We supply card and leaflet displays to gift shops, newsagents and post offices. We need a floor-standing rotating literature rack on castors that a shop can load with its own choice of cards, at 10,000 racks a year.

1. It holds at least 28 different cards, each as a stack up to 15 mm thick and 0.4 kg.
2. It takes A6 (105 x 148 mm) and 127 x 178 mm cards, upright or lying. The shop changes over between sizes without tools.
3. Two customers can browse at once without turning the display under each other's hands. Fully loaded, it turns with no more than 5 N at its outer corner.
4. The shop can raise or lower the displayed rows by at least 50 mm without tools, and they stay there when full.
5. It carries an A7 title card, lying, at the top.
6. It stands in a 500 mm wide floor bay, with the castors pointing any way.
7. It rolls upright through a doorway 2,000 mm high, with its title card in place.
8. Empty, it weighs no more than 11 kg.
9. Empty, as it is when moved, it stands on a 5 degree slope with the castors pointing any way. It can be braked.
10. It ships flat. No packed piece is longer than 800 mm or thicker than 150 mm. One person builds it with common hand tools.
11. It is for dry indoor use, in light grey. Turning must not wear paint off onto the cards.

The maker is a tube, wire and sheet steel shop with its own welding and powder coating. It has no machine for expanding or reducing tube ends. Plastic parts can be moulded to order.

The designer's answer:

**What the cards and the carton decide**

The tallest card is 178 mm, so I stack pockets at a pitch of 189 mm. That leaves 185.5 mm between one floor wire and the next. Eight rows put the top card's edge at about 1,914 mm. A ninth would lift it to about 2,100 mm, over the doorway. Eight rows on three faces make 24 pockets, which is too few. Four faces make 32.

One cage of eight rows would need uprights about 1,450 mm long, against 800 mm in the carton, and two customers would fight over it. So I use two cages of four rows, one above the other, each turning by itself on a central pole.

A welded cage would be about 255 mm thick when packed, against 150 mm. The cages therefore ship as panels and the buyer hangs them.

A full rack carries 32 x 0.4 = 12.8 kg of cards on about 9.5 kg of rack, so 22 kg or 218 N.

**Pockets that change width**

A fixed pocket wide enough for a 178 mm card lets an A6 card slump sideways by more than 70 mm. Instead, each face has a left and a right panel that slide along the cage's rims. Each panel is one upright strip with four bent wires, and a left and a right wire make one pocket. Slid fully in, until the strips meet the spoke, the pocket is 119 mm wide inside. Slid out, it is 208 mm. The floor wires stand about 29 mm inside the guards, so a card set with a little side room rests on both. The guards are 95.5 mm above the floor wires. At 110 mm a lying A6 card, only 105 mm high, would pass under them, and only friction would keep it from sliding sideways. The price is that all four pockets on a face share one width.

The wires are 3.5 mm steel, CNC bent and resistance welded to the strip at both ends. The floor is 21 mm deep on centres, 17.5 mm clear. If a whole 4 N stack bears on the front of one wire and only its foot holds it, the stress is about 20 MPa.

The strips are 19 x 2 mm flat wire with a hook formed at each end. A moulded TPE liner in each hook snaps over the 5 mm rim, grips it and keeps steel off the paint. I estimate 30 N to pull a hook off, which needs testing.

**Turning without wearing the paint**

Each cage has a carrier at top and bottom: a hub, a disc, four spokes and a 200 mm square rim, welded. The spokes are the most stressed wires. Each takes two panels, about 22 N, at 67.5 mm from the disc's edge: 22 x 67.5 / 12.3 = 120 MPa, in S355.

A bare steel hub would scrape the coated pole. Ball bearings would turn more easily than this job needs. I press a flanged acetal bush into each hub, so that its bore runs on the pole and its flange on a collar. Each cage's upper hub takes a second one, flange up. Without it, a cage set hard up against the collar or title bar above it would turn steel on steel. A full cage weighs about 93 N, so friction is 93 x 0.2 x 0.0147 m = 0.27 N m, or under 2 N at a corner 165 mm out. One full face and three empty ones load each bush sideways with only 16 x 115 / 695 = 2.6 N.

Under each hub sits a collar with a hand knob. Pins through a row of holes would give only steps, and both hubs of a cage would need matching holes. A clamp follows the hub anywhere. One N m on the M6 stud gives about 800 N of squeeze. With friction of 0.2 on two contacts, that holds about 300 N, so one collar can carry a whole cage.

**A pole in three lengths**

The pole is 1,695 mm long. Two lengths would be 848 mm each, over the carton limit, so I use three of 565 mm. With its spigot, a length is 621 mm. The tube is 25.4 x 1.5 mm. A push of about 20 N at the top tips the full rack with its castors turned inward (218 x 0.176 / 1.88). Straight toward a castor that is turned outward it takes about 33 N (218 x 0.283 / 1.88), so the pole sees up to 56 N m at the flange, or 87 MPa.

The usual joint is a reduced tube end, which this shop can't make. I turn a separate spigot. Left loose at both ends, it would add play twice, so it is pressed and plug welded into the upper length and slides 56 mm into the lower one with 0.07 mm of play. Both joints together let the top move about 2 mm each way. A bought snap button stops lifting and twisting.

**A base that fits the bay**

A 450 mm square steel plate 3 mm thick would weigh 4.8 kg and put the rack near 13 kg. Square tube legs weigh about 1.1 kg. Two crossed bows would lie 19 mm apart in height, so I bend one bow with two legs and weld a single leg to each side of it. All four tops are then level under the pole's flange. The tube is 19 mm square with a 1.4 mm wall, and spacers welded through it keep the flange screws from crushing it.

Legs square to the bay could put the castors only about 190 mm from the axis, which makes 485 mm across with a brake lever pointing straight out. The tipping line would be 120 mm from the axis, and the empty rack would tip under about 7 N at 1.5 m height. So the legs point into the bay's corners and the castors stand 269 mm out. That is still 485 mm across, with the tipping line at 190 - 14 = 176 mm. On the point of tipping over one castor, turned outward, a single leg carries the full rack: 218 x 0.245 = 53 N m at the screw hole, or about 185 MPa, where S235 yields at 235.

**Making it**

At 10,000 a year the tubes are sawn, bent or reamed. The flange and discs are blanked and pierced in one stroke, and the wires are CNC bent. That asks for one bend radius per wire size, and for holes well away from the tube bends. Bushes and liners are moulded and go in after powder coating. Threads, spigots, seats and hub bores are masked.

Bought parts are the braked 50 mm twin-wheel castors with M8 stems, the knobs, M6 weld nuts, snap buttons, screws and nuts.

The buyer screws in the castors and bolts the lower pole to the base. A collar, its knob and a carrier go on. The middle pole follows with two more sets, then the upper pole with the last, so none has to pass a snap button. For each cage the buyer lifts the lower carrier, hangs eight panels on the upper rim and presses the lower rim into their hooks. The title holder drops into the pole's top.

**Check against the brief**

1. Capacity: met. 32 pockets, 17.5 mm clear.
2. Card sizes: to be tested for 127 x 178 mm upright, met for the rest. Widths run from 119 to 208 mm, with 185.5 mm of height. The side guards catch the top 105 - 95.5 = 9.5 mm of a lying A6 card. Whether a 178 mm card stands upright behind guards this low is to be tested, and so is the force that slides a panel along the rims.
3. Turning: met by calculation. The cages turn separately, each with under 2 N.
4. Height setting: met by calculation. Moved alone, the lower cage has 108 mm of travel and the upper one 90 mm. Moved together, they have 41 + 22 = 63 mm, against 50. A collar holds about 300 N against 93 N.
5. Title card: met. Lying, it is 105 mm wide and 74 mm high. It stands on a 95 mm bar between two hoops, which are 5 mm apart and rise 45 mm above the bar.
6. Floor bay: met, 485 mm at the worst castor and lever position, with the legs pointing into the bay's corners. The instructions must show it standing so.
7. Doorway: met. The rack is 1,930 mm high, and 1,959 mm with its card.
8. Mass: met as drawn, about 9.5 kg against 11, but open until the ballast is settled.
9. Slope: met. The nearest tipping line is 176 mm from the axis and the centre of mass about 0.91 m up, so it tips at about 11 degrees, or 10.5 with both cages set high. All four castors have brakes.
10. Packing: met. The longest piece is the 706 mm panel and the thickest is the 124 mm base. The build needs a hex key and two spanners. Whether one person manages the panels easily is to be tested.
11. Wear: to be tested. Acetal separates the steel faces that turn, even where a cage is set hard up against the collar or title bar above it. A collar can still mark the pole's paint when it is slid or clamped. The painted steel is light grey; the knobs, bushes and castors are darker.

Some weak spots remain:
- The empty rack tips under about 11 N at 1.5 m height (93 x 0.176 / 1.5). That is still too little, so the base needs ballast as well. The 1.5 kg that the mass limit leaves would bring it only to about 13 N. Tipping tests, empty, full and part filled, must show how much ballast it needs, and the instructions must still say to fill the lower cage first. More than 1.5 kg would break the mass limit, so the client must be asked for a higher limit or a wider bay.
- Cards on only two neighbouring faces cut the tipping angle to about 8 degrees, so the ballast must be calculated for that case too.
- A strip bends 2.6 mm for each newton pushed at its middle, and yields at about 26 N. It needs a deeper section or a support at mid-height.
- The title holder is held only by its weight, and the flange nuts are plain, so they may need retightening. They must become locking nuts, with longer screws to suit.
- At the tight end of the tolerances the bushes keep only about 0.1 mm of play.

The model below still lacks the ballast, the stiffer or supported strips, and the locking nuts with their longer screws. These must be drawn and calculated. The ballast, the legs, the guards and the upper hubs' second bushes must all be tested before release.

design.py (build123d, millimetres) builds the pieces and their assembly, and ends with product, the parts list, where each made piece names the folder of its shop programs. Its other words: bodies: what moves as one, the first standing still; joins: how the copies of a body hold; joints: a tree, each at 0 in the pose drawn; after: joints that move first; holds_by: the pair that keeps a setting, or hand, or load; lifts_off: kept on by its weight, or free to be pulled out; flexible: thin and springy; stops: copies that meet at the end of a range; rolls: how it runs on the floor; order: each copy with the way it comes from, and how far; show: about six seconds of the product at work; comes_out: pulls right out; along: threaded on before the wire is fixed; carries: the load of its use; yearly: how many are made in a year; spec: the ratings, loads, sizes and flows of such a product; aside: pushed off its place meanwhile.

FILE: design.py
"""Rotating literature rack: two wire cages of 16 pockets on a pole, on a castor base."""
from math import sqrt

from build123d import *


HEIGHT = 1930
ROD = 5  # rims, spokes, sign bar
WIRE = 3.5  # pockets, sign hoops
ROD_BEND, WIRE_BEND = 1.5 * ROD, 1.5 * WIRE
M6, M6_CLEAR, M8 = 6, 6.6, 8
QUARTERS = [Rot(0, 0, 90 * k) for k in range(4)]
CORNERS = [Rot(0, 0, 45 + 90 * k) for k in range(4)]  # the legs point into the corners of the floor bay

# Base
TUBE = 19.05
TUBE_WALL, TUBE_CORNER = 1.4, 2
BASE_TOP, LEG_END, LEG_REACH = 185, 61, 269
LEG_BEND = 3 * TUBE
LEG_DROP = BASE_TOP - TUBE / 2 - LEG_END
PLUG, PLUG_CORNER, PLUG_LENGTH = 15.875, 1, 10
FLANGE_D, FLANGE_THICK, BOLT_CIRCLE = 96, 3.42, 75
SPACER_D, SPACER_WALL, SPACER_HOLE = 9.525, 1.4, 9.8  # the flange screws clamp through these
SEAT_PLAY = 0.3  # of a tube in the plate that is welded round it

# Castor, 50 mm twin wheel with an M8 x 15 stem
WHEEL_D, WHEEL_WIDTH, CASTOR_WIDTH, TRAIL = 50, 12.5, 38, 14
HOOD_D, HOOD_WALL, SOCKET_D = 56, 2, 13
STEM_LENGTH, STEM_HEX, STEM_COLLAR = 15, 14, 4.5  # a 14 mm spanner on the hexagon clears socket and hood
PIVOT_D, PIVOT_LENGTH, AXLE_D, CASTOR_PLAY = 8, 20, 6, 0.2
LEVER_WIDTH, LEVER_THICK = 16, 2.5
LEVER_CURVE = [(-21.5, 16.5), (-28, 21.5), (-36, 20)]  # from the axle; the lever turns about the first point
AXLE = Vector(-TRAIL, 0, WHEEL_D / 2 - LEG_END)
WHEEL_PLANE = Plane(AXLE, x_dir=(1, 0, 0), z_dir=(0, -1, 0))
LEVER_PIVOT = WHEEL_PLANE.from_local_coords(LEVER_CURVE[0])

# Pole
POLE_D, POLE_LENGTH = 25.4, 565
POLE_WALL, POLE_BREAK = 1.5, 0.5  # the mouths of its seats are chamfered
SEAT_D, SEAT_DEPTH = 22.6, 58  # reamed in the pole's ends
SPIGOT_OUT, SPIGOT_IN, SPIGOT_BORE, SPIGOT_LEAD = 56, 40, 19.8, 0.6
SPIGOT_SLIP, SPIGOT_PRESS = SEAT_D - 0.07, SEAT_D + 0.05  # in the pole below and in its own
BUTTON_D, BUTTON_HOLE, BUTTON_DROP, BUTTON_PROUD, BUTTON_DOME = 6.35, 6.8, 28, 1.5, 2
LEAF_THICK, LEAF_WIDTH, LEAF_LENGTH, LEAF_PRESS = 0.5, 8, 40, 0.2
POLE_HOLE = (BUTTON_HOLE, POLE_LENGTH - BUTTON_DROP, -1)  # diameter, height, side
SPIGOT_HOLE = (BUTTON_HOLE, SPIGOT_OUT - BUTTON_DROP, -1)
PLUG_WELDS = [(7, z, 1) for z in (9, SPIGOT_IN - 9)]  # holes at the back, welded shut and dressed flush
POLE_Z = [BASE_TOP + k * POLE_LENGTH for k in range(3)]
POLE_TOP = POLE_Z[-1] + POLE_LENGTH

# Collars and knobs
SLEEVE_D, COLLAR_LENGTH, HUB_LENGTH = 31.75, 48, 36
COLLAR_WALL = 2.7
COLLAR_HOLE = (8, COLLAR_LENGTH / 2, -1)  # centres the weld nut by its pilot
SPOT_D, SPOT_DEPTH = 14, 1.2  # the flat that the weld nut sits on
BOSS_AF, BOSS_HEIGHT, PILOT_D, PILOT_HEIGHT = 11, 4.3, 7.9, 0.7  # DIN 929 weld nut M6
BOSS_SEAT = SLEEVE_D / 2 - SPOT_DEPTH
KNOB_D, KNOB_HEIGHT, KNOB_ROUND, FLUTES, FLUTE_D, FLUTE_DEPTH = 25, 11, 3.5, 20, 2, 0.5
NECK_D, NECK_LENGTH, STUD_LENGTH, STUD_HEAD_D, STUD_HEAD = 12, 2, 10, 9, 8
NUT_AF, NUT_HEIGHT, BOLT_LENGTH = 10, 5.2, 30  # ISO 4032 nuts and ISO 7380 screws, M6

# Carriers: hub, disc, four spokes and a rim, welded
RIM_SIDE, DISC_D, DISC_THICK = 200, 60, 2.66
RIM_HALF = (RIM_SIDE - ROD) / 2
RIM_GAP = 0.2  # closed by the butt weld
SPOKE_LENGTH = 86
HUB_WALL = 1.5
BUSH_BORE, BUSH_LENGTH, BUSH_FLANGE, BUSH_LEAD, BUSH_TAPER = 26.2, 16, 1.5, 0.4, 0.15
RIBS, RIB_D, RIB_LENGTH, RIB_PRESS, RIB_ROOM = 8, 1, 6, 0.3, 0.2  # crush ribs hold the bush in the hub
HUB_BORE = SLEEVE_D - 2 * HUB_WALL
CAGE_Z, CAGE_HEIGHT, CAGE_GAP = 313, 695, 153
CAGE_TOPS = [CAGE_Z + CAGE_HEIGHT, CAGE_Z + 2 * CAGE_HEIGHT + CAGE_GAP]
RIM_Z = [z for top in CAGE_TOPS for z in (top - CAGE_HEIGHT, top)]
HUB_FOOT = DISC_THICK - ROD / 2 - HUB_LENGTH  # from the rim's level

# Panels: a hook strip with four pocket wires. Each face has a left and a right one, which slide on the rims to suit the cards
STRIP_WIDTH, STRIP_OFFSET, HOOK_LEG = 19.05, 55.5, 15
STRIP_THICK, STRIP_EDGE = 2, 0.5
LINER_WALL, LINER_LEG, LINER_PLAY = 1, 11, 0.15  # the coats take up the play
LIP_R, LIP_ANGLE, LIP_PRESS = 1, 20, 0.2  # the lips bear so many degrees past the middle of the rim's wire
PEG_D, PEG_HOLE, PEG_DROP = 3.9, 4, 7  # the peg ends flush with the hook's leg
HOOK_R = ROD / 2 + LINER_PLAY + LINER_WALL
ROWS, POCKET_PITCH, FIRST_FLOOR = 4, 189, 122
POCKET_FOOT, POCKET_DEPTH, POCKET_KNEE, POCKET_RISE = 28, 21, 52, 99  # the side guards catch a lying A6 card
WIRE_END = STRIP_OFFSET - STRIP_WIDTH / 2  # from the middle of a face
WIRE_PLANE = RIM_HALF + HOOK_R + STRIP_THICK + WIRE / 2

# Sign holder: a card stands on the bar, between the hoops
SIGN_WIDTH = 95
STEM_D, STEM_WALL, SIGN_STEM, CAP_THICK = 22.225, 1.2, 45, 1.21
HOOP_HEIGHT = HEIGHT - POLE_TOP

# Centre lines of the bent pieces, corner to corner
BOW_LINE = [(-LEG_REACH, 0, -LEG_DROP), (-LEG_REACH, 0, 0), (LEG_REACH, 0, 0), (LEG_REACH, 0, -LEG_DROP)]
LEG_LINE = [(TUBE / 2, 0, 0), *BOW_LINE[2:]]
RIM_CORNERS = [(x * RIM_HALF, y * RIM_HALF, 0) for x, y in ((1, 1), (1, -1), (-1, -1), (-1, 1))]
RIM_LINE = [(RIM_GAP / 2, RIM_HALF, 0), *RIM_CORNERS, (-RIM_GAP / 2, RIM_HALF, 0)]
HOOP_LINE = [(x * (SIGN_WIDTH - WIRE) / 2, 0, z * (HOOP_HEIGHT - WIRE / 2)) for x, z in ((-1, 0), (-1, 1), (1, 1), (1, 0))]
UP = (Align.CENTER, Align.CENTER, Align.MIN)
DOWN = (Align.CENTER, Align.CENTER, Align.MAX)


def pocket_line(hand):
    """Foot, floor, front, slant, side guard and back; hand is 1 for the right wire and -1 for the left."""
    foot, side = hand * POCKET_FOOT, hand * (WIRE_PLANE - WIRE_END)
    return [(0, 0, 0), (foot, 0, 0), (foot, -POCKET_DEPTH, 0), (foot, -POCKET_DEPTH, POCKET_KNEE),
            (side, -POCKET_DEPTH, POCKET_RISE), (side, 0, POCKET_RISE), (0, 0, POCKET_RISE)]


def bent_wire(line, d, radius):
    with BuildPart() as wire:
        with BuildLine() as path:
            FilletPolyline(*line, radius=radius)
        with BuildSketch(Plane(line[0], z_dir=Vector(line[1]) - Vector(line[0]))):
            Circle(d / 2)
        sweep(path=path.wire())
    return wire.part


def base_tube(line, holes):
    with BuildPart() as tube:
        with BuildLine() as path:
            FilletPolyline(*line, radius=LEG_BEND)
        with BuildSketch(Plane(line[0], x_dir=(0, 1, 0), z_dir=Vector(line[1]) - Vector(line[0]))):
            RectangleRounded(TUBE, TUBE, TUBE_CORNER)
            offset(amount=-TUBE_WALL, mode=Mode.SUBTRACT)
        sweep(path=path.wire())
        with Locations(*[(side * BOLT_CIRCLE / 2, 0) for side in holes]):
            Cylinder(SPACER_HOLE / 2, TUBE, mode=Mode.SUBTRACT)
    return tube.part


def round_tube(d, wall, length, holes=()):
    """Stands on z = 0; each hole (d, z, side) goes through one wall, toward -y or +y."""
    with BuildPart() as tube:
        with BuildSketch():
            Circle(d / 2)
            Circle(d / 2 - wall, mode=Mode.SUBTRACT)
        extrude(amount=length)
        for size, z, side in holes:
            with Locations(Plane((0, 0, z), z_dir=(0, side, 0))):
                Cylinder(size / 2, d, align=UP, mode=Mode.SUBTRACT)
    return tube.part


def make_base_bow():
    return base_tube(BOW_LINE, (-1, 1))


def make_base_leg():
    return base_tube(LEG_LINE, (1,))


def make_leg_plug():
    """Tapped M8 for the castor's stem."""
    with BuildPart() as plug:
        with BuildSketch():
            RectangleRounded(PLUG, PLUG, PLUG_CORNER)
            Circle(M8 / 2, mode=Mode.SUBTRACT)
        extrude(amount=PLUG_LENGTH)
    return plug.part


def make_bolt_spacer():
    """Welded through the base tube and dressed flush, so that the screw can't crush it."""
    return round_tube(SPACER_D, SPACER_WALL, TUBE)


def make_flange():
    with BuildPart() as flange:
        with BuildSketch():
            Circle(FLANGE_D / 2)
            Circle((POLE_D + SEAT_PLAY) / 2, mode=Mode.SUBTRACT)
            with PolarLocations(BOLT_CIRCLE / 2, 4):
                Circle(M6_CLEAR / 2, mode=Mode.SUBTRACT)
        extrude(amount=FLANGE_THICK)
    return flange.part


def pole(ends, holes):
    """ends: 0 for a reamed seat in the foot, 1 for one in the top."""
    with BuildPart() as tube:
        add(round_tube(POLE_D, POLE_WALL, POLE_LENGTH, holes))
        with Locations(*[Pos(0, 0, end * POLE_LENGTH) * Rot(180 * end, 0, 0) for end in ends]):
            Cylinder(SEAT_D / 2, SEAT_DEPTH, align=UP, mode=Mode.SUBTRACT)
            Cone(SEAT_D / 2 + POLE_BREAK, SEAT_D / 2, POLE_BREAK, align=UP, mode=Mode.SUBTRACT)
    return tube.part


def make_lower_pole():
    return pole([1], [POLE_HOLE])


def make_middle_pole():
    return pole([0, 1], [POLE_HOLE, *PLUG_WELDS])


def make_upper_pole():
    return pole([0, 1], PLUG_WELDS)


def make_spigot():
    with BuildPart() as spigot:
        add(round_tube(SPIGOT_SLIP, (SPIGOT_SLIP - SPIGOT_BORE) / 2, SPIGOT_OUT, [SPIGOT_HOLE]))
        with Locations((0, 0, SPIGOT_OUT)):
            add(round_tube(SPIGOT_PRESS, (SPIGOT_PRESS - SPIGOT_BORE) / 2, SPIGOT_IN))
        ends = spigot.faces().sort_by(Axis.Z)
        chamfer([end.outer_wire().edge() for end in (ends[0], ends[-1])], SPIGOT_LEAD)
    return spigot.part


def make_collar():
    with BuildPart() as collar:
        add(round_tube(SLEEVE_D, COLLAR_WALL, COLLAR_LENGTH, [COLLAR_HOLE]))
        with Locations(Plane((0, -BOSS_SEAT, COLLAR_LENGTH / 2), z_dir=(0, -1, 0))):
            Cylinder(SPOT_D / 2, SPOT_D, align=UP, mode=Mode.SUBTRACT)
    return collar.part


def make_hub():
    return round_tube(SLEEVE_D, HUB_WALL, HUB_LENGTH - BUSH_FLANGE)


def make_hub_bush():
    """The cage's bearing: its bore runs on the pole and its flange on the collar."""
    bore, outside = BUSH_BORE / 2, (HUB_BORE - RIB_ROOM) / 2
    with BuildPart() as rib:
        Cylinder(RIB_D / 2, RIB_LENGTH, align=UP)
        chamfer(rib.edges().sort_by(Axis.Z)[-1], BUSH_LEAD)
    with BuildPart() as bush:
        with BuildSketch(Plane.XZ) as section:
            Polygon((bore + BUSH_TAPER, 0), (SLEEVE_D / 2, 0), (SLEEVE_D / 2, BUSH_FLANGE), (outside, BUSH_FLANGE),
                    (outside - BUSH_TAPER, BUSH_LENGTH), (bore, BUSH_LENGTH), align=None)
            chamfer(section.vertices().group_by(Axis.Y)[0].sort_by(Axis.X)[0], BUSH_LEAD)
        revolve(axis=Axis.Z)
        with Locations((0, 0, BUSH_FLANGE)), PolarLocations((HUB_BORE + RIB_PRESS - RIB_D) / 2, RIBS):
            add(rib.part)
    return bush.part


def make_hub_disc():
    with BuildPart() as disc:
        with BuildSketch():
            Circle(DISC_D / 2)
            Circle((SLEEVE_D + SEAT_PLAY) / 2, mode=Mode.SUBTRACT)
        extrude(amount=DISC_THICK)
    return disc.part


def make_spoke():
    with BuildPart() as spoke:
        with BuildSketch(Plane.YZ):
            Circle(ROD / 2)
        extrude(amount=SPOKE_LENGTH)
    return spoke.part


def make_rim():
    return bent_wire(RIM_LINE, ROD, ROD_BEND)


def make_hook_strip():
    """The origin is the middle of the upper rim's wire; both hooks bend back toward +y."""
    r, top, bottom = HOOK_R + STRIP_THICK / 2, -LINER_PLAY, LINER_PLAY - CAGE_HEIGHT
    with BuildPart() as strip:
        with BuildLine(Plane.YZ) as path:
            Line((r, top - HOOK_LEG), (r, top))
            CenterArc((0, top), r, 0, 180)
            Line((-r, top), (-r, bottom))
            CenterArc((0, bottom), r, 180, 180)
            Line((r, bottom), (r, bottom + HOOK_LEG))
        with BuildSketch(Plane((0, r, top - HOOK_LEG))):
            RectangleRounded(STRIP_WIDTH, STRIP_THICK, STRIP_EDGE)
        sweep(path=path.wire())
        with Locations(*[Plane((0, r, z), z_dir=(0, 1, 0)) for z in (top - PEG_DROP, bottom + PEG_DROP)]):
            Cylinder(PEG_HOLE / 2, STRIP_THICK, mode=Mode.SUBTRACT)
    return strip.part


def make_hook_liner():
    """A soft U in each hook: its lips snap over the rim and grip it, and its peg keys it in the hook's leg."""
    lip = Vector(ROD / 2 + LIP_R - LIP_PRESS, 0).rotate(Axis.Z, -LIP_ANGLE)
    with BuildPart() as liner:
        with BuildSketch(Plane.YZ) as section:
            Circle(HOOK_R)
            Rectangle(2 * HOOK_R, LINER_LEG, align=(Align.CENTER, Align.MAX))
            outline = section.sketch_local
            Circle(HOOK_R - LINER_WALL, mode=Mode.SUBTRACT)
            Rectangle(2 * (HOOK_R - LINER_WALL), LINER_LEG, align=(Align.CENTER, Align.MAX), mode=Mode.SUBTRACT)
            with Locations(*[(side * lip.X, lip.Y + LINER_PLAY) for side in (-1, 1)]):
                Circle(LIP_R)
            add(outline, mode=Mode.INTERSECT)
            chamfer(section.vertices().group_by(Axis.Y)[0].sort_by(Axis.X)[1:3], LINER_WALL / 2)
        extrude(amount=STRIP_WIDTH / 2, both=True)
        with Locations(Plane((0, HOOK_R, -PEG_DROP), z_dir=(0, 1, 0))):
            Cylinder(PEG_D / 2, STRIP_THICK, align=UP)
    return liner.part


def make_right_pocket_wire():
    return bent_wire(pocket_line(1), WIRE, WIRE_BEND)


def make_left_pocket_wire():
    return bent_wire(pocket_line(-1), WIRE, WIRE_BEND)


def make_sign_stem():
    return round_tube(STEM_D, STEM_WALL, SIGN_STEM)


def make_sign_cap():
    with BuildPart() as cap:
        Cylinder(STEM_D / 2, CAP_THICK, align=UP)
    return cap.part


def make_sign_bar():
    with BuildPart() as bar:
        with BuildSketch(Plane.YZ):
            Circle(ROD / 2)
        extrude(amount=SIGN_WIDTH / 2, both=True)
    return bar.part


def make_sign_hoop():
    return bent_wire(HOOP_LINE, WIRE, WIRE_BEND)


# Bought parts
def make_flange_screw():
    """ISO 7380 M6 x 30."""
    head_d, head_height, key = 10.5, 3.3, 4
    with BuildPart() as screw:
        with BuildSketch(Plane.XZ):
            with BuildLine():
                Polyline((key / 2, head_height), (0, head_height), (0, -BOLT_LENGTH), (M6 / 2, -BOLT_LENGTH), (M6 / 2, 0), (head_d / 2, 0), (head_d / 2, 0.5))
                RadiusArc((head_d / 2, 0.5), (key / 2, head_height), -M6)
            make_face()
        revolve(axis=Axis.Z)
        with BuildSketch(Plane.XY.offset(head_height)):
            RegularPolygon(key / 2, 6, major_radius=False)
        extrude(amount=-key / 2, mode=Mode.SUBTRACT)
    return screw.part


def make_flange_nut():
    """ISO 4032 M6."""
    with BuildPart() as nut:
        with BuildSketch():
            RegularPolygon(NUT_AF / 2, 6, major_radius=False)
            Circle(M6 / 2, mode=Mode.SUBTRACT)
        extrude(amount=NUT_HEIGHT)
    return nut.part


def make_collar_boss():
    """DIN 929 M6, standing on the face that is projection welded; two of its flats lie along the collar."""
    with BuildPart() as nut:
        with BuildSketch():
            RegularPolygon(BOSS_AF / 2, 6, major_radius=False, rotation=30)
        extrude(amount=BOSS_HEIGHT)
        Cylinder(PILOT_D / 2, PILOT_HEIGHT, align=DOWN)
        Hole(M6 / 2)
    return nut.part


def make_knob_stud():
    """M6 with a flat tip, which bears on the pole."""
    with BuildPart() as stud:
        Cylinder(STUD_HEAD_D / 2, STUD_HEAD, align=UP)
        Cylinder(M6 / 2, STUD_LENGTH, align=DOWN)
    return stud.part


def make_knob():
    with BuildPart() as knob:
        with Locations((0, 0, NECK_LENGTH)):
            Cylinder(KNOB_D / 2, KNOB_HEIGHT, align=UP)
            fillet(knob.edges().sort_by(Axis.Z)[-1], KNOB_ROUND)
            with PolarLocations((KNOB_D + FLUTE_D) / 2 - FLUTE_DEPTH, FLUTES):
                Cylinder(FLUTE_D / 2, KNOB_HEIGHT, align=UP, mode=Mode.SUBTRACT)
        Cylinder(NECK_D / 2, NECK_LENGTH, align=UP)
        add(make_knob_stud(), mode=Mode.SUBTRACT)
    return knob.part


def make_snap_button():
    """A V spring for 22 mm tube; the origin is on the pole's axis, level with the button."""
    wall = sqrt((SPIGOT_BORE / 2) ** 2 - (LEAF_WIDTH / 2) ** 2) - LEAF_THICK / 2
    with BuildPart() as button:
        with BuildLine(Plane.YZ) as path:
            FilletPolyline((-wall, -BUTTON_D), (-wall, BUTTON_D), (0, LEAF_LENGTH), (wall + LEAF_PRESS, -BUTTON_D), radius=2)
        with BuildSketch(Plane((0, -wall, -BUTTON_D))):
            Rectangle(LEAF_WIDTH, LEAF_THICK)
        sweep(path=path.wire())
        with BuildSketch(Plane.XZ.offset(wall)):
            Circle(BUTTON_D / 2)
        extrude(amount=POLE_D / 2 + BUTTON_PROUD - wall)
        fillet(button.faces().sort_by(Axis.Y)[0].edges(), BUTTON_DOME)
    return button.part


def make_castor_stem():
    """The origin of each part of the castor is the stem's shoulder."""
    with BuildPart() as stem:
        with BuildSketch():
            RegularPolygon(STEM_HEX / 2, 6, major_radius=False)
        extrude(amount=-STEM_COLLAR)
        Cylinder(M8 / 2, STEM_LENGTH, align=UP)
        Cylinder(PIVOT_D / 2, PIVOT_LENGTH, align=DOWN)
    return stem.part


def make_castor_hood():
    web = CASTOR_WIDTH / 2 - WHEEL_WIDTH - CASTOR_PLAY
    with BuildPart() as hood:
        with Locations((0, 0, -STEM_COLLAR)):
            Cylinder(SOCKET_D / 2, PIVOT_LENGTH, align=DOWN)
        with BuildSketch(WHEEL_PLANE):
            Circle(HOOD_D / 2)
            split(bisect_by=Plane.XZ, keep=Keep.BOTTOM)
            Circle(AXLE_D)
        extrude(amount=CASTOR_WIDTH / 2, both=True)
        with BuildSketch(WHEEL_PLANE.offset(web), WHEEL_PLANE.offset(-CASTOR_WIDTH - web)):
            Circle(HOOD_D / 2 - HOOD_WALL)
        extrude(amount=CASTOR_WIDTH, mode=Mode.SUBTRACT)
        with Locations(WHEEL_PLANE):
            Cylinder((AXLE_D + CASTOR_PLAY) / 2, CASTOR_WIDTH, mode=Mode.SUBTRACT)
            with Locations(LEVER_CURVE[0]):
                Cylinder(LEVER_THICK - CASTOR_PLAY, LEVER_WIDTH + CASTOR_PLAY, mode=Mode.SUBTRACT)
        Cylinder((PIVOT_D + CASTOR_PLAY) / 2, PIVOT_LENGTH, align=DOWN, mode=Mode.SUBTRACT)
    return hood.part


def make_castor_lever():
    with BuildPart() as lever:
        with BuildSketch(WHEEL_PLANE):
            with BuildLine() as curve:
                ThreePointArc(*LEVER_CURVE)
            SlotArc(curve.edge(), LEVER_THICK)
            with Locations(LEVER_CURVE[0]):
                Circle(LEVER_THICK - 2 * CASTOR_PLAY)
        extrude(amount=LEVER_WIDTH / 2, both=True)
    return lever.part


def make_castor_wheels():
    with BuildPart() as wheels:
        with Locations(WHEEL_PLANE):
            Cylinder(WHEEL_D / 2, CASTOR_WIDTH)
            Cylinder(WHEEL_D / 2, CASTOR_WIDTH - 2 * WHEEL_WIDTH, mode=Mode.SUBTRACT)
        fillet(wheels.edges().filter_by(GeomType.CIRCLE), 1)
        with Locations(WHEEL_PLANE):
            Cylinder(AXLE_D / 2, CASTOR_WIDTH - WHEEL_WIDTH)
    return wheels.part


# Where the copies stand
FEET = [turn * Pos(LEG_REACH, 0, LEG_END) for turn in CORNERS]
BOLTS = [turn * Pos(BOLT_CIRCLE / 2, 0, BASE_TOP) for turn in CORNERS]
CARRIERS = [Pos(0, 0, z) for z in RIM_Z]
BUSHES = [*[place * Pos(0, 0, HUB_FOOT) for place in CARRIERS],  # and a second one, flange up, in each cage's upper hub
          *[place * Pos(0, 0, HUB_FOOT + HUB_LENGTH + BUSH_FLANGE) * Rot(180, 0, 0) for place in CARRIERS[1::2]]]

KNOB_AXES = [place * Pos(0, 0, HUB_FOOT - COLLAR_LENGTH / 2) * Rot(90, 0, 0) for place in CARRIERS]
FACES = [Pos(0, 0, top) * turn for top in CAGE_TOPS for turn in QUARTERS]
STRIPS = [face * Pos(hand * STRIP_OFFSET, -RIM_HALF, 0) for face in FACES for hand in (1, -1)]
HOOKS = [Pos(0, 0, -LINER_PLAY), Pos(0, 0, LINER_PLAY - CAGE_HEIGHT) * Rot(0, 180, 0)]  # on a strip
POCKETS = {hand: [face * Pos(hand * WIRE_END, -WIRE_PLANE, -FIRST_FLOOR - row * POCKET_PITCH) for face in FACES for row in range(ROWS)]
           for hand in (1, -1)}

if __name__ == "__main__":
    leg, plug, spacer, screw, nut = make_base_leg(), make_leg_plug(), make_bolt_spacer(), make_flange_screw(), make_flange_nut()
    stem, hood, lever, wheels = make_castor_stem(), make_castor_hood(), make_castor_lever(), make_castor_wheels()
    spigot, button = make_spigot(), make_snap_button()
    collar, boss, knob, stud = make_collar(), make_collar_boss(), make_knob(), make_knob_stud()
    hub, bush, disc, spoke, rim = make_hub(), make_hub_bush(), make_hub_disc(), make_spoke(), make_rim()

    strip, liner, right, left, hoop = make_hook_strip(), make_hook_liner(), make_right_pocket_wire(), make_left_pocket_wire(), make_sign_hoop()
    assembly = Compound(children=[
        Pos(0, 0, BASE_TOP - TUBE / 2) * CORNERS[0] * make_base_bow(),  # Base bow-1
        *[Pos(0, 0, BASE_TOP - TUBE / 2) * turn * leg for turn in CORNERS[1::2]],  # Base leg
        *[place * plug for place in FEET],  # Leg plug
        *[place * Pos(0, 0, -TUBE) * spacer for place in BOLTS],  # Bolt spacer
        *[place * stem for place in FEET],  # Castor stem
        *[place * hood for place in FEET],  # Castor hood
        *[place * lever for place in FEET],  # Castor lever
        *[place * wheels for place in FEET],  # Castor wheels
        Pos(0, 0, BASE_TOP) * CORNERS[0] * make_flange(),  # Flange-1
        *[place * Pos(0, 0, FLANGE_THICK) * screw for place in BOLTS],  # Flange screw
        *[place * Pos(0, 0, -TUBE - NUT_HEIGHT) * nut for place in BOLTS],  # Flange nut
        Pos(0, 0, POLE_Z[0]) * make_lower_pole(),  # Lower pole-1
        Pos(0, 0, POLE_Z[1]) * make_middle_pole(),  # Middle pole-1
        Pos(0, 0, POLE_Z[2]) * make_upper_pole(),  # Upper pole-1
        *[Pos(0, 0, z - SPIGOT_OUT) * spigot for z in POLE_Z[1:]],  # Spigot
        *[Pos(0, 0, z - BUTTON_DROP + (BUTTON_HOLE - BUTTON_D) / 2) * button for z in POLE_Z[1:]],  # Snap button
        *[place * Pos(0, 0, HUB_FOOT - COLLAR_LENGTH) * collar for place in CARRIERS],  # Collar
        *[axis * Pos(0, 0, BOSS_SEAT) * boss for axis in KNOB_AXES],  # Collar boss
        *[axis * Pos(0, 0, POLE_D / 2 + STUD_LENGTH) * stud for axis in KNOB_AXES],  # Knob stud
        *[axis * Pos(0, 0, POLE_D / 2 + STUD_LENGTH) * knob for axis in KNOB_AXES],  # Knob
        *[place * Pos(0, 0, HUB_FOOT + BUSH_FLANGE) * hub for place in CARRIERS],  # Hub
        *[place * bush for place in BUSHES],  # Hub bush
        *[place * Pos(0, 0, -ROD / 2) * disc for place in CARRIERS],  # Hub disc
        *[place * turn * Pos(SLEEVE_D / 2, 0, -ROD) * spoke for place in CARRIERS for turn in QUARTERS],  # Spoke
        *[place * rim for place in CARRIERS],  # Rim
        *[place * strip for place in STRIPS],  # Hook strip
        *[place * hook * liner for place in STRIPS for hook in HOOKS],  # Hook liner
        *[place * right for place in POCKETS[1]],  # Right pocket wire
        *[place * left for place in POCKETS[-1]],  # Left pocket wire
        Pos(0, 0, POLE_TOP - CAP_THICK - SIGN_STEM) * make_sign_stem(),  # Sign stem-1
        Pos(0, 0, POLE_TOP - CAP_THICK) * make_sign_cap(),  # Sign cap-1
        Pos(0, 0, POLE_TOP + ROD / 2) * make_sign_bar(),  # Sign bar-1
        *[Pos(0, side * (ROD + WIRE) / 2, POLE_TOP) * hoop for side in (-1, 1)],  # Sign hoop
    ])


def copies(piece, group, count):
    """The names of a piece's copies in one of its groups (from 1) of so many."""
    return [f"{piece}-{(group - 1) * count + k + 1}" for k in range(count)]


def top_bush(n):
    """Only the upper carrier of a cage, an even one, has a second bush."""
    return [] if n % 2 else [f"Hub bush-{4 + n // 2}"]


def carrier(n):
    return [f"Hub-{n}", f"Hub bush-{n}", *top_bush(n), f"Hub disc-{n}", f"Rim-{n}", *copies("Spoke", n, 4)]


def wires(n):
    """Of panel n; the odd panels are right-handed."""
    return copies("Right pocket wire" if n % 2 else "Left pocket wire", (n + 1) // 2, ROWS)


def put(names, way=None, travel=0):
    return {"put": names, "from": list(way), "travel": travel} if way else {"put": names}


def thread_on(n):
    """A collar, its knob and the carrier that stands on it."""
    return [put([f"@collar {n}"], ABOVE, POLE_LENGTH), put([f"Knob-{n}", f"Knob stud-{n}"], FRONT, 20), put([f"@carrier {n}"], ABOVE, POLE_LENGTH)]


def outward(place, way):
    return [round(v, 6) for v in (place * Pos(way)).position - place.position]


ABOVE, BELOW, FRONT = (0, 0, 1), (0, 0, -1), (0, -1, 0)
FOUR = range(1, 5)
# Each panel's number, cage, face and hand, and the number of the panel that it meets round the corner
PANELS = [(8 * cage + 2 * face + (1 if hand > 0 else 2), cage, face, hand, 8 * cage + 2 * ((face + hand) % 4) + (2 if hand > 0 else 1))
          for cage in range(2) for face in range(4) for hand in (1, -1)]
# From the spoke to the next face's wires: pockets 119 to 208 wide inside
PANEL_RANGE = [ROD / 2 - WIRE_END, 2 * WIRE_BEND - sqrt((2 * WIRE_BEND + WIRE) ** 2 - (2 * WIRE_BEND) ** 2)]
LEVELS = ("lower", "upper")
POCKET_LOAD = 4  # newtons, a stack of cards
HOOK_LIFT = HOOK_LEG + ROD
POWDER = "light grey paint"
KNOB_TRAVEL = BOSS_SEAT + BOSS_HEIGHT - POLE_D / 2  # until the stud leaves the boss, 1 mm a turn
LOOSENED = 720  # degrees of a knob
CLAMPED = ["Lower pole-1", "Middle pole-1", "Middle pole-1", "Upper pole-1"]  # the pole under each knob
FOOT_ROOM = CAGE_Z + HUB_FOOT - COLLAR_LENGTH - BASE_TOP - FLANGE_THICK  # from the lowest collar to the flange
MIDDLE_ROOM = CAGE_GAP - HUB_LENGTH - BUSH_FLANGE - COLLAR_LENGTH  # from the third collar to the bush below it
HEAD_ROOM = POLE_TOP - RIM_Z[-1] - HUB_FOOT - HUB_LENGTH - BUSH_FLANGE  # from the top bush to the sign bar
COLLAR_RANGES = [[-FOOT_ROOM, 0], [-FOOT_ROOM, MIDDLE_ROOM], [-MIDDLE_ROOM, 0], [-MIDDLE_ROOM, HEAD_ROOM]]
CARRIER_ROOM = [joint - BUTTON_DROP - BUTTON_D / 2 - rim - HUB_FOOT - BUSH_LENGTH for joint, rim in zip(POLE_Z[1:], RIM_Z[::2])]  # up to a snap button
KNOB = "fluted thumb knob 25 mm with stud M6 x 10"
CASTOR = "twin-wheel swivel castor 50 mm with brake, stem M8 x 15, 30 kg"
TUBE_AND_PLATE = ["Base bow", "Base leg", "Leg plug", "Bolt spacer", "Flange", "Lower pole", "Middle pole", "Upper pole", "Spigot",
                  "Collar", "Hub", "Hub disc", "Sign stem", "Sign cap"]
WIRES = ["Spoke", "Rim", "Hook strip", "Right pocket wire", "Left pocket wire", "Sign bar", "Sign hoop"]
STEELS = {**dict.fromkeys(TUBE_AND_PLATE, "mild steel S235"),
          **dict.fromkeys(WIRES, "structural steel S355")}

product = {
    "name": "Rotating literature display rack on castors",
    "yearly": 10000,
    "pieces": {
        **{name: {"folder": name.lower().replace(" ", "_"), "material": steel, "finish": POWDER} for name, steel in STEELS.items()},
        "Hub bush": {"folder": "hub_bush", "material": "acetal (POM)", "finish": "dark grey plastic"},
        "Hook liner": {"folder": "hook_liner", "material": "TPE", "finish": "light grey plastic"},  # 50 Shore A
        "Collar boss": {"bought": "hexagon weld nut DIN 929 M6", "material": "mild steel S235", "finish": POWDER, "grams": 2.5,
                        "threads": [{"male": False, "d": M6, "pitch": 1, "from": [0, 0, -PILOT_HEIGHT], "to": [0, 0, BOSS_HEIGHT]}]},
        "Knob": {"bought": KNOB, "material": "PA6", "finish": "dark grey plastic", "grams": 5},
        "Knob stud": {"bought": KNOB, "material": "cold-heading steel C10C", "finish": "zinc steel", "grams": 5,
                      "threads": [{"male": True, "d": M6, "pitch": 1, "from": [0, 0, -STUD_LENGTH], "to": [0, 0, 0]}]},
        "Flange screw": {"bought": "ISO7380 M6x30"},
        "Flange nut": {"bought": "ISO4032 M6"},
        "Snap button": {"bought": "single-end snap button clip 6.35 mm for 22 mm tube", "material": "spring steel", "finish": "zinc steel", "grams": 4, "flexible": True},
        "Castor stem": {"bought": CASTOR, "material": "mild steel S235", "finish": "zinc steel", "grams": 16,
                        "threads": [{"male": True, "d": M8, "pitch": 1.25, "from": [0, 0, 0], "to": [0, 0, STEM_LENGTH]}]},
        "Castor hood": {"bought": CASTOR, "material": "PA6", "finish": "dark grey plastic", "grams": 24},
        "Castor lever": {"bought": CASTOR, "material": "PA6", "finish": "grey plastic", "grams": 2},
        "Castor wheels": {"bought": CASTOR, "material": "PA6", "finish": "grey plastic", "grams": 40},
    },
    "bodies": {
        "stand": ["Base bow-1"],
        **{f"{level} cage": carrier(2 * c + 2) for c, level in enumerate(LEVELS)},
        **{f"panel {n}": [f"Hook strip-{n}", *copies("Hook liner", n, 2), *wires(n)] for n, *_ in PANELS},
        **{f"{level} cage's bottom carrier": carrier(2 * c + 1) for c, level in enumerate(LEVELS)},
        **{f"collar {n}": [f"Collar-{n}", f"Collar boss-{n}"] for n in FOUR},
        **{f"knob {n}": [f"Knob-{n}", f"Knob stud-{n}"] for n in FOUR},
        **{f"{part} {n}": [f"Castor {part}-{n}"] for part in ("hood", "lever", "wheels") for n in FOUR},
    },
    "joins": [
        # MIG welds; the spigots' plug welds, the leg plugs and the spacers are dressed flush
        *[[f"Base leg-{n}", "Base bow-1", "weld"] for n in (1, 2)],
        *[[f"{insert}-{n}", tube, "weld"] for insert in ("Leg plug", "Bolt spacer")
          for n, tube in zip(FOUR, ("Base bow-1", "Base leg-1", "Base bow-1", "Base leg-2"))],
        ["Lower pole-1", "Flange-1", "weld"], ["Spigot-1", "Middle pole-1", "weld"], ["Spigot-2", "Upper pole-1", "weld"],
        *[[f"Hub disc-{n}", f"Hub-{n}", "weld"] for n in FOUR],
        # Resistance welds
        *[[f"Collar boss-{n}", f"Collar-{n}", "weld"] for n in FOUR],
        *[[spoke, f"{other}-{n}", "weld"] for n in FOUR for spoke in copies("Spoke", n, 4) for other in ("Hub disc", "Rim")],
        *[[wire, f"Hook strip-{n}", "weld"] for n, *_ in PANELS for wire in wires(n)],
        ["Sign cap-1", "Sign stem-1", "weld"], ["Sign bar-1", "Sign cap-1", "weld"], *[[f"Sign hoop-{n}", "Sign bar-1", "weld"] for n in (1, 2)],
        # Pressed in, sprung in, set in
        ["Spigot-1", "Middle pole-1", "press"], ["Spigot-2", "Upper pole-1", "press"],
        *[[f"Hub bush-{n}", f"Hub-{n}", "press"] for n in FOUR],
        *[[bush, f"Hub-{n}", "press"] for n in FOUR for bush in top_bush(n)],
        *[[liner, f"Hook strip-{n}", "snap"] for n, *_ in PANELS for liner in copies("Hook liner", n, 2)],
        *[[f"Snap button-{n}", tube, "snap"] for n, pole in ((1, "Lower pole-1"), (2, "Middle pole-1")) for tube in (f"Spigot-{n}", pole)],
        ["Sign bar-1", "Upper pole-1", "rests"],
    ],
    "joints": [
        # A cage turns on the pole in its three bushes, and stands on its collars by its weight
        *[{"name": f"{level} spin", "type": "hinge", "on": f"collar {n}", "moves": f"{level} cage", "at": [0, 0, top + HUB_FOOT], "axis": ABOVE,
           "lifts_off": True} for n, level, top in zip((2, 4), LEVELS, CAGE_TOPS)],
        # In use the bottom carrier is snapped into the eight lower liners; pulled up out of them to free the panels, it falls back when let go
        *[{"name": f"{level} carrier", "type": "slide", "on": f"{level} cage", "moves": f"{level} cage's bottom carrier", "at": [0, 0, RIM_Z[2 * c]],
           "axis": ABOVE, "range": [0, CARRIER_ROOM[c]], "holds_by": "hand"} for c, level in enumerate(LEVELS)],
        # A panel is pushed along the rims at both hooks, and stays by the friction of its liners
        *[{"name": f"pocket side {n}", "type": "slide", "on": f"{LEVELS[cage]} cage", "moves": f"panel {n}", "at": STRIPS[n - 1].position,
           "axis": outward(QUARTERS[face], (hand, 0, 0)), "range": PANEL_RANGE, "holds_by": [f"Hook liner-{2 * n - 1}", f"Rim-{2 * cage + 2}"]}
          for n, cage, face, hand, _ in PANELS],
        # The lower liners hang on to the bottom rim, so the bottom collar catches the cage if the top one slips
        # A top collar sets its cage's height once the bottom collar is let down; that one is then slid back up to its hub, wherever it stands
        *[{"name": f"collar height {n}", "type": "slide", "on": "stand", "moves": f"collar {n}", "at": axis.position, "axis": ABOVE,
           "range": span, "holds_by": [f"Knob stud-{n}", tube],
           "after": {f"knob turn {n}": LOOSENED, **({f"knob turn {n - 1}": LOOSENED, f"collar height {n - 1}": span[0]} if n % 2 == 0 else {})}}
          for n, axis, span, tube in zip(FOUR, KNOB_AXES, COLLAR_RANGES, CLAMPED)],
        *[{"name": f"knob turn {n}", "type": "screw", "on": f"collar {n}", "moves": f"knob {n}", "at": axis.position, "axis": FRONT,
           "pitch": 1, "range": [0, 360 * KNOB_TRAVEL], "comes_out": True} for n, axis in zip(FOUR, KNOB_AXES)],
        *[{"name": f"swivel {n}", "type": "hinge", "on": "stand", "moves": f"hood {n}", "at": foot.position, "axis": ABOVE}
          for n, foot in zip(FOUR, FEET)],
        *[{"name": f"wheel {n}", "type": "hinge", "on": f"hood {n}", "moves": f"wheels {n}", "at": (foot * Pos(AXLE)).position, "axis": outward(foot, (0, 1, 0))}
          for n, foot in zip(FOUR, FEET)],
        # The brake's cam and detent are inside the bought castor
        *[{"name": f"brake {n}", "type": "hinge", "on": f"hood {n}", "moves": f"lever {n}", "at": (foot * Pos(LEVER_PIVOT)).position, "axis": outward(foot, FRONT),
           "range": [0, 30], "holds_by": [f"Castor lever-{n}", f"Castor hood-{n}"]} for n, foot in zip(FOUR, FEET)],
    ],
    "stops": [
        # The sign bar stops the upper cage only by the holder's weight, and would lift with it
        *[{"joint": f"collar height {n}", "at": COLLAR_RANGES[n - 1][end], "between": pair} for n, end, pair in (
            (1, 0, ["Collar-1", "Flange-1"]), (2, 0, ["Hub bush-1", "Collar-1"]), (2, 1, ["Hub bush-5", "Collar-3"]),
            (3, 0, ["Collar-3", "Hub bush-5"]), (4, 0, ["Hub bush-3", "Collar-3"]), (4, 1, ["Hub bush-6", "Sign bar-1"]))],
        *[{"joint": f"{level} carrier", "at": at, "between": pair} for c, level in enumerate(LEVELS)
          for at, pair in ((0, [f"Rim-{2 * c + 1}", f"Hook liner-{16 * c + 2}"]), (CARRIER_ROOM[c], [f"Hub bush-{2 * c + 1}", f"Snap button-{c + 1}"]))],
        *[{"joint": f"pocket side {n}", "at": at, "between": pair} for n, cage, face, _, neighbour in PANELS
          for at, pair in zip(PANEL_RANGE, ([f"Hook strip-{n}", copies("Spoke", 2 * cage + 2, 4)[face - 1]], [wires(n)[0], wires(neighbour)[0]]))],
    ],
    "order": [
        {"group": "base", "steps": [put(["Base bow-1"]), *[put([f"Base leg-{n}"], outward(CORNERS[2 * n - 1], (1, 0, 0)), 30) for n in (1, 2)],
                                    put(copies("Leg plug", 1, 4), BELOW, 20), put(copies("Bolt spacer", 1, 4), ABOVE, 30)]},
        {"group": "lower pole", "steps": [put(["Flange-1"]), put(["Lower pole-1"], ABOVE, 20)]},
        *[{"group": name, "steps": [put([tube]), put([f"Spigot-{n}"], BELOW, SPIGOT_OUT), put([f"Snap button-{n}"], BELOW, 2 * LEAF_LENGTH)]}
          for n, name, tube in ((1, "middle pole", "Middle pole-1"), (2, "upper pole", "Upper pole-1"))],
        *[{"group": f"collar {n}", "steps": [put([f"Collar-{n}"]), put([f"Collar boss-{n}"], FRONT, 10)]} for n in FOUR],
        # Bushes and liners go in after coating
        *[{"group": f"carrier {n}", "steps": [put([f"Hub-{n}"]), put([f"Hub disc-{n}"], ABOVE, 10), put(copies("Spoke", n, 4), BELOW, 40),
                                              put([f"Rim-{n}"], ABOVE, 20), put([f"Hub bush-{n}"], BELOW, 20),
                                              *[put([bush], ABOVE, 20) for bush in top_bush(n)]]} for n in FOUR],
        *[{"group": f"panel {n}", "steps": [put([f"Hook strip-{n}"]), put(wires(n), outward(QUARTERS[face], FRONT), 20),
                                            *[put([liner], way, 30) for liner, way in zip(copies("Hook liner", n, 2), (BELOW, ABOVE))]]}
          for n, _, face, *_ in PANELS],
        {"group": "sign holder", "steps": [put(["Sign stem-1"]), put(["Sign cap-1"], ABOVE, 10), put(["Sign bar-1"], ABOVE, 10),
                                           put(["Sign hoop-1"], FRONT, 20), put(["Sign hoop-2"], (0, 1, 0), 20)]},
        # The buyer's steps, with the weldments coated; castors, nuts and knobs are screwed on along these moves
        put(["@base"]),
        *[put([f"Castor {part}-{n}" for part in ("stem", "hood", "lever", "wheels")], BELOW, 20) for n in FOUR],
        put(["@lower pole"], ABOVE, 20),
        put(copies("Flange screw", 1, 4), ABOVE, 40),
        put(copies("Flange nut", 1, 4), BELOW, 20),
        # Each length of pole gets its collars and carriers before the next is plugged in, so that none passes a snap button
        *thread_on(1), put(["@middle pole"], ABOVE, 70), *thread_on(2), *thread_on(3), put(["@upper pole"], ABOVE, 70), *thread_on(4),
        # The bottom carrier of a cage is lifted while its panels are hung on, then pressed down into their lower hooks
        *[{"put": [f"@panel {n}"], "path": [[0, 0, HOOK_LIFT], outward(QUARTERS[face], (0, -100, 0))],
           "aside": {name: [0, 0, 2 * HOOK_LIFT] for name in carrier(2 * cage + 1)}} for n, cage, face, *_ in PANELS],
        put(["@sign holder"], ABOVE, 60),
    ],
    "rolls": {"along": [1, 0, 0], "wheels": [[f"wheel {n}", f"Castor wheels-{n}"] for n in FOUR]},
    "show": [{"move": {"swivel 1": -45, "swivel 2": -135, "swivel 3": 135, "swivel 4": 45}, "seconds": 0.7},
             {"move": {"roll": 150}, "seconds": 1},
             {"move": {f"brake {n}": 30 for n in FOUR}, "seconds": 0.4},
             {"move": {f"pocket side {n}": -40 for n, cage, *_ in PANELS if cage}, "seconds": 1},
             {"move": {"upper spin": 180}, "seconds": 1.2}, {"move": {"lower spin": -180}, "seconds": 1.2},
             {"move": {"upper spin": 360, "lower spin": -360}, "seconds": 1.2}],
    "carries": [{"on": copies("Left pocket wire", cage, 4 * ROWS) + copies("Right pocket wire", cage, 4 * ROWS), "newtons": 4 * ROWS * POCKET_LOAD}
                for cage in (1, 2)],
    "spec": {"size": [None, None, HEIGHT], "grams": 9450,
             "loads": [{"on": "Upper pole-1", "newtons": 22, "way": [1, 0, 0], "at": [0, 0, POLE_TOP]},  # the least push that tips the full rack
                       {"joint": "knob turn 2", "newton_metres": 1}]},  # finger tight
}
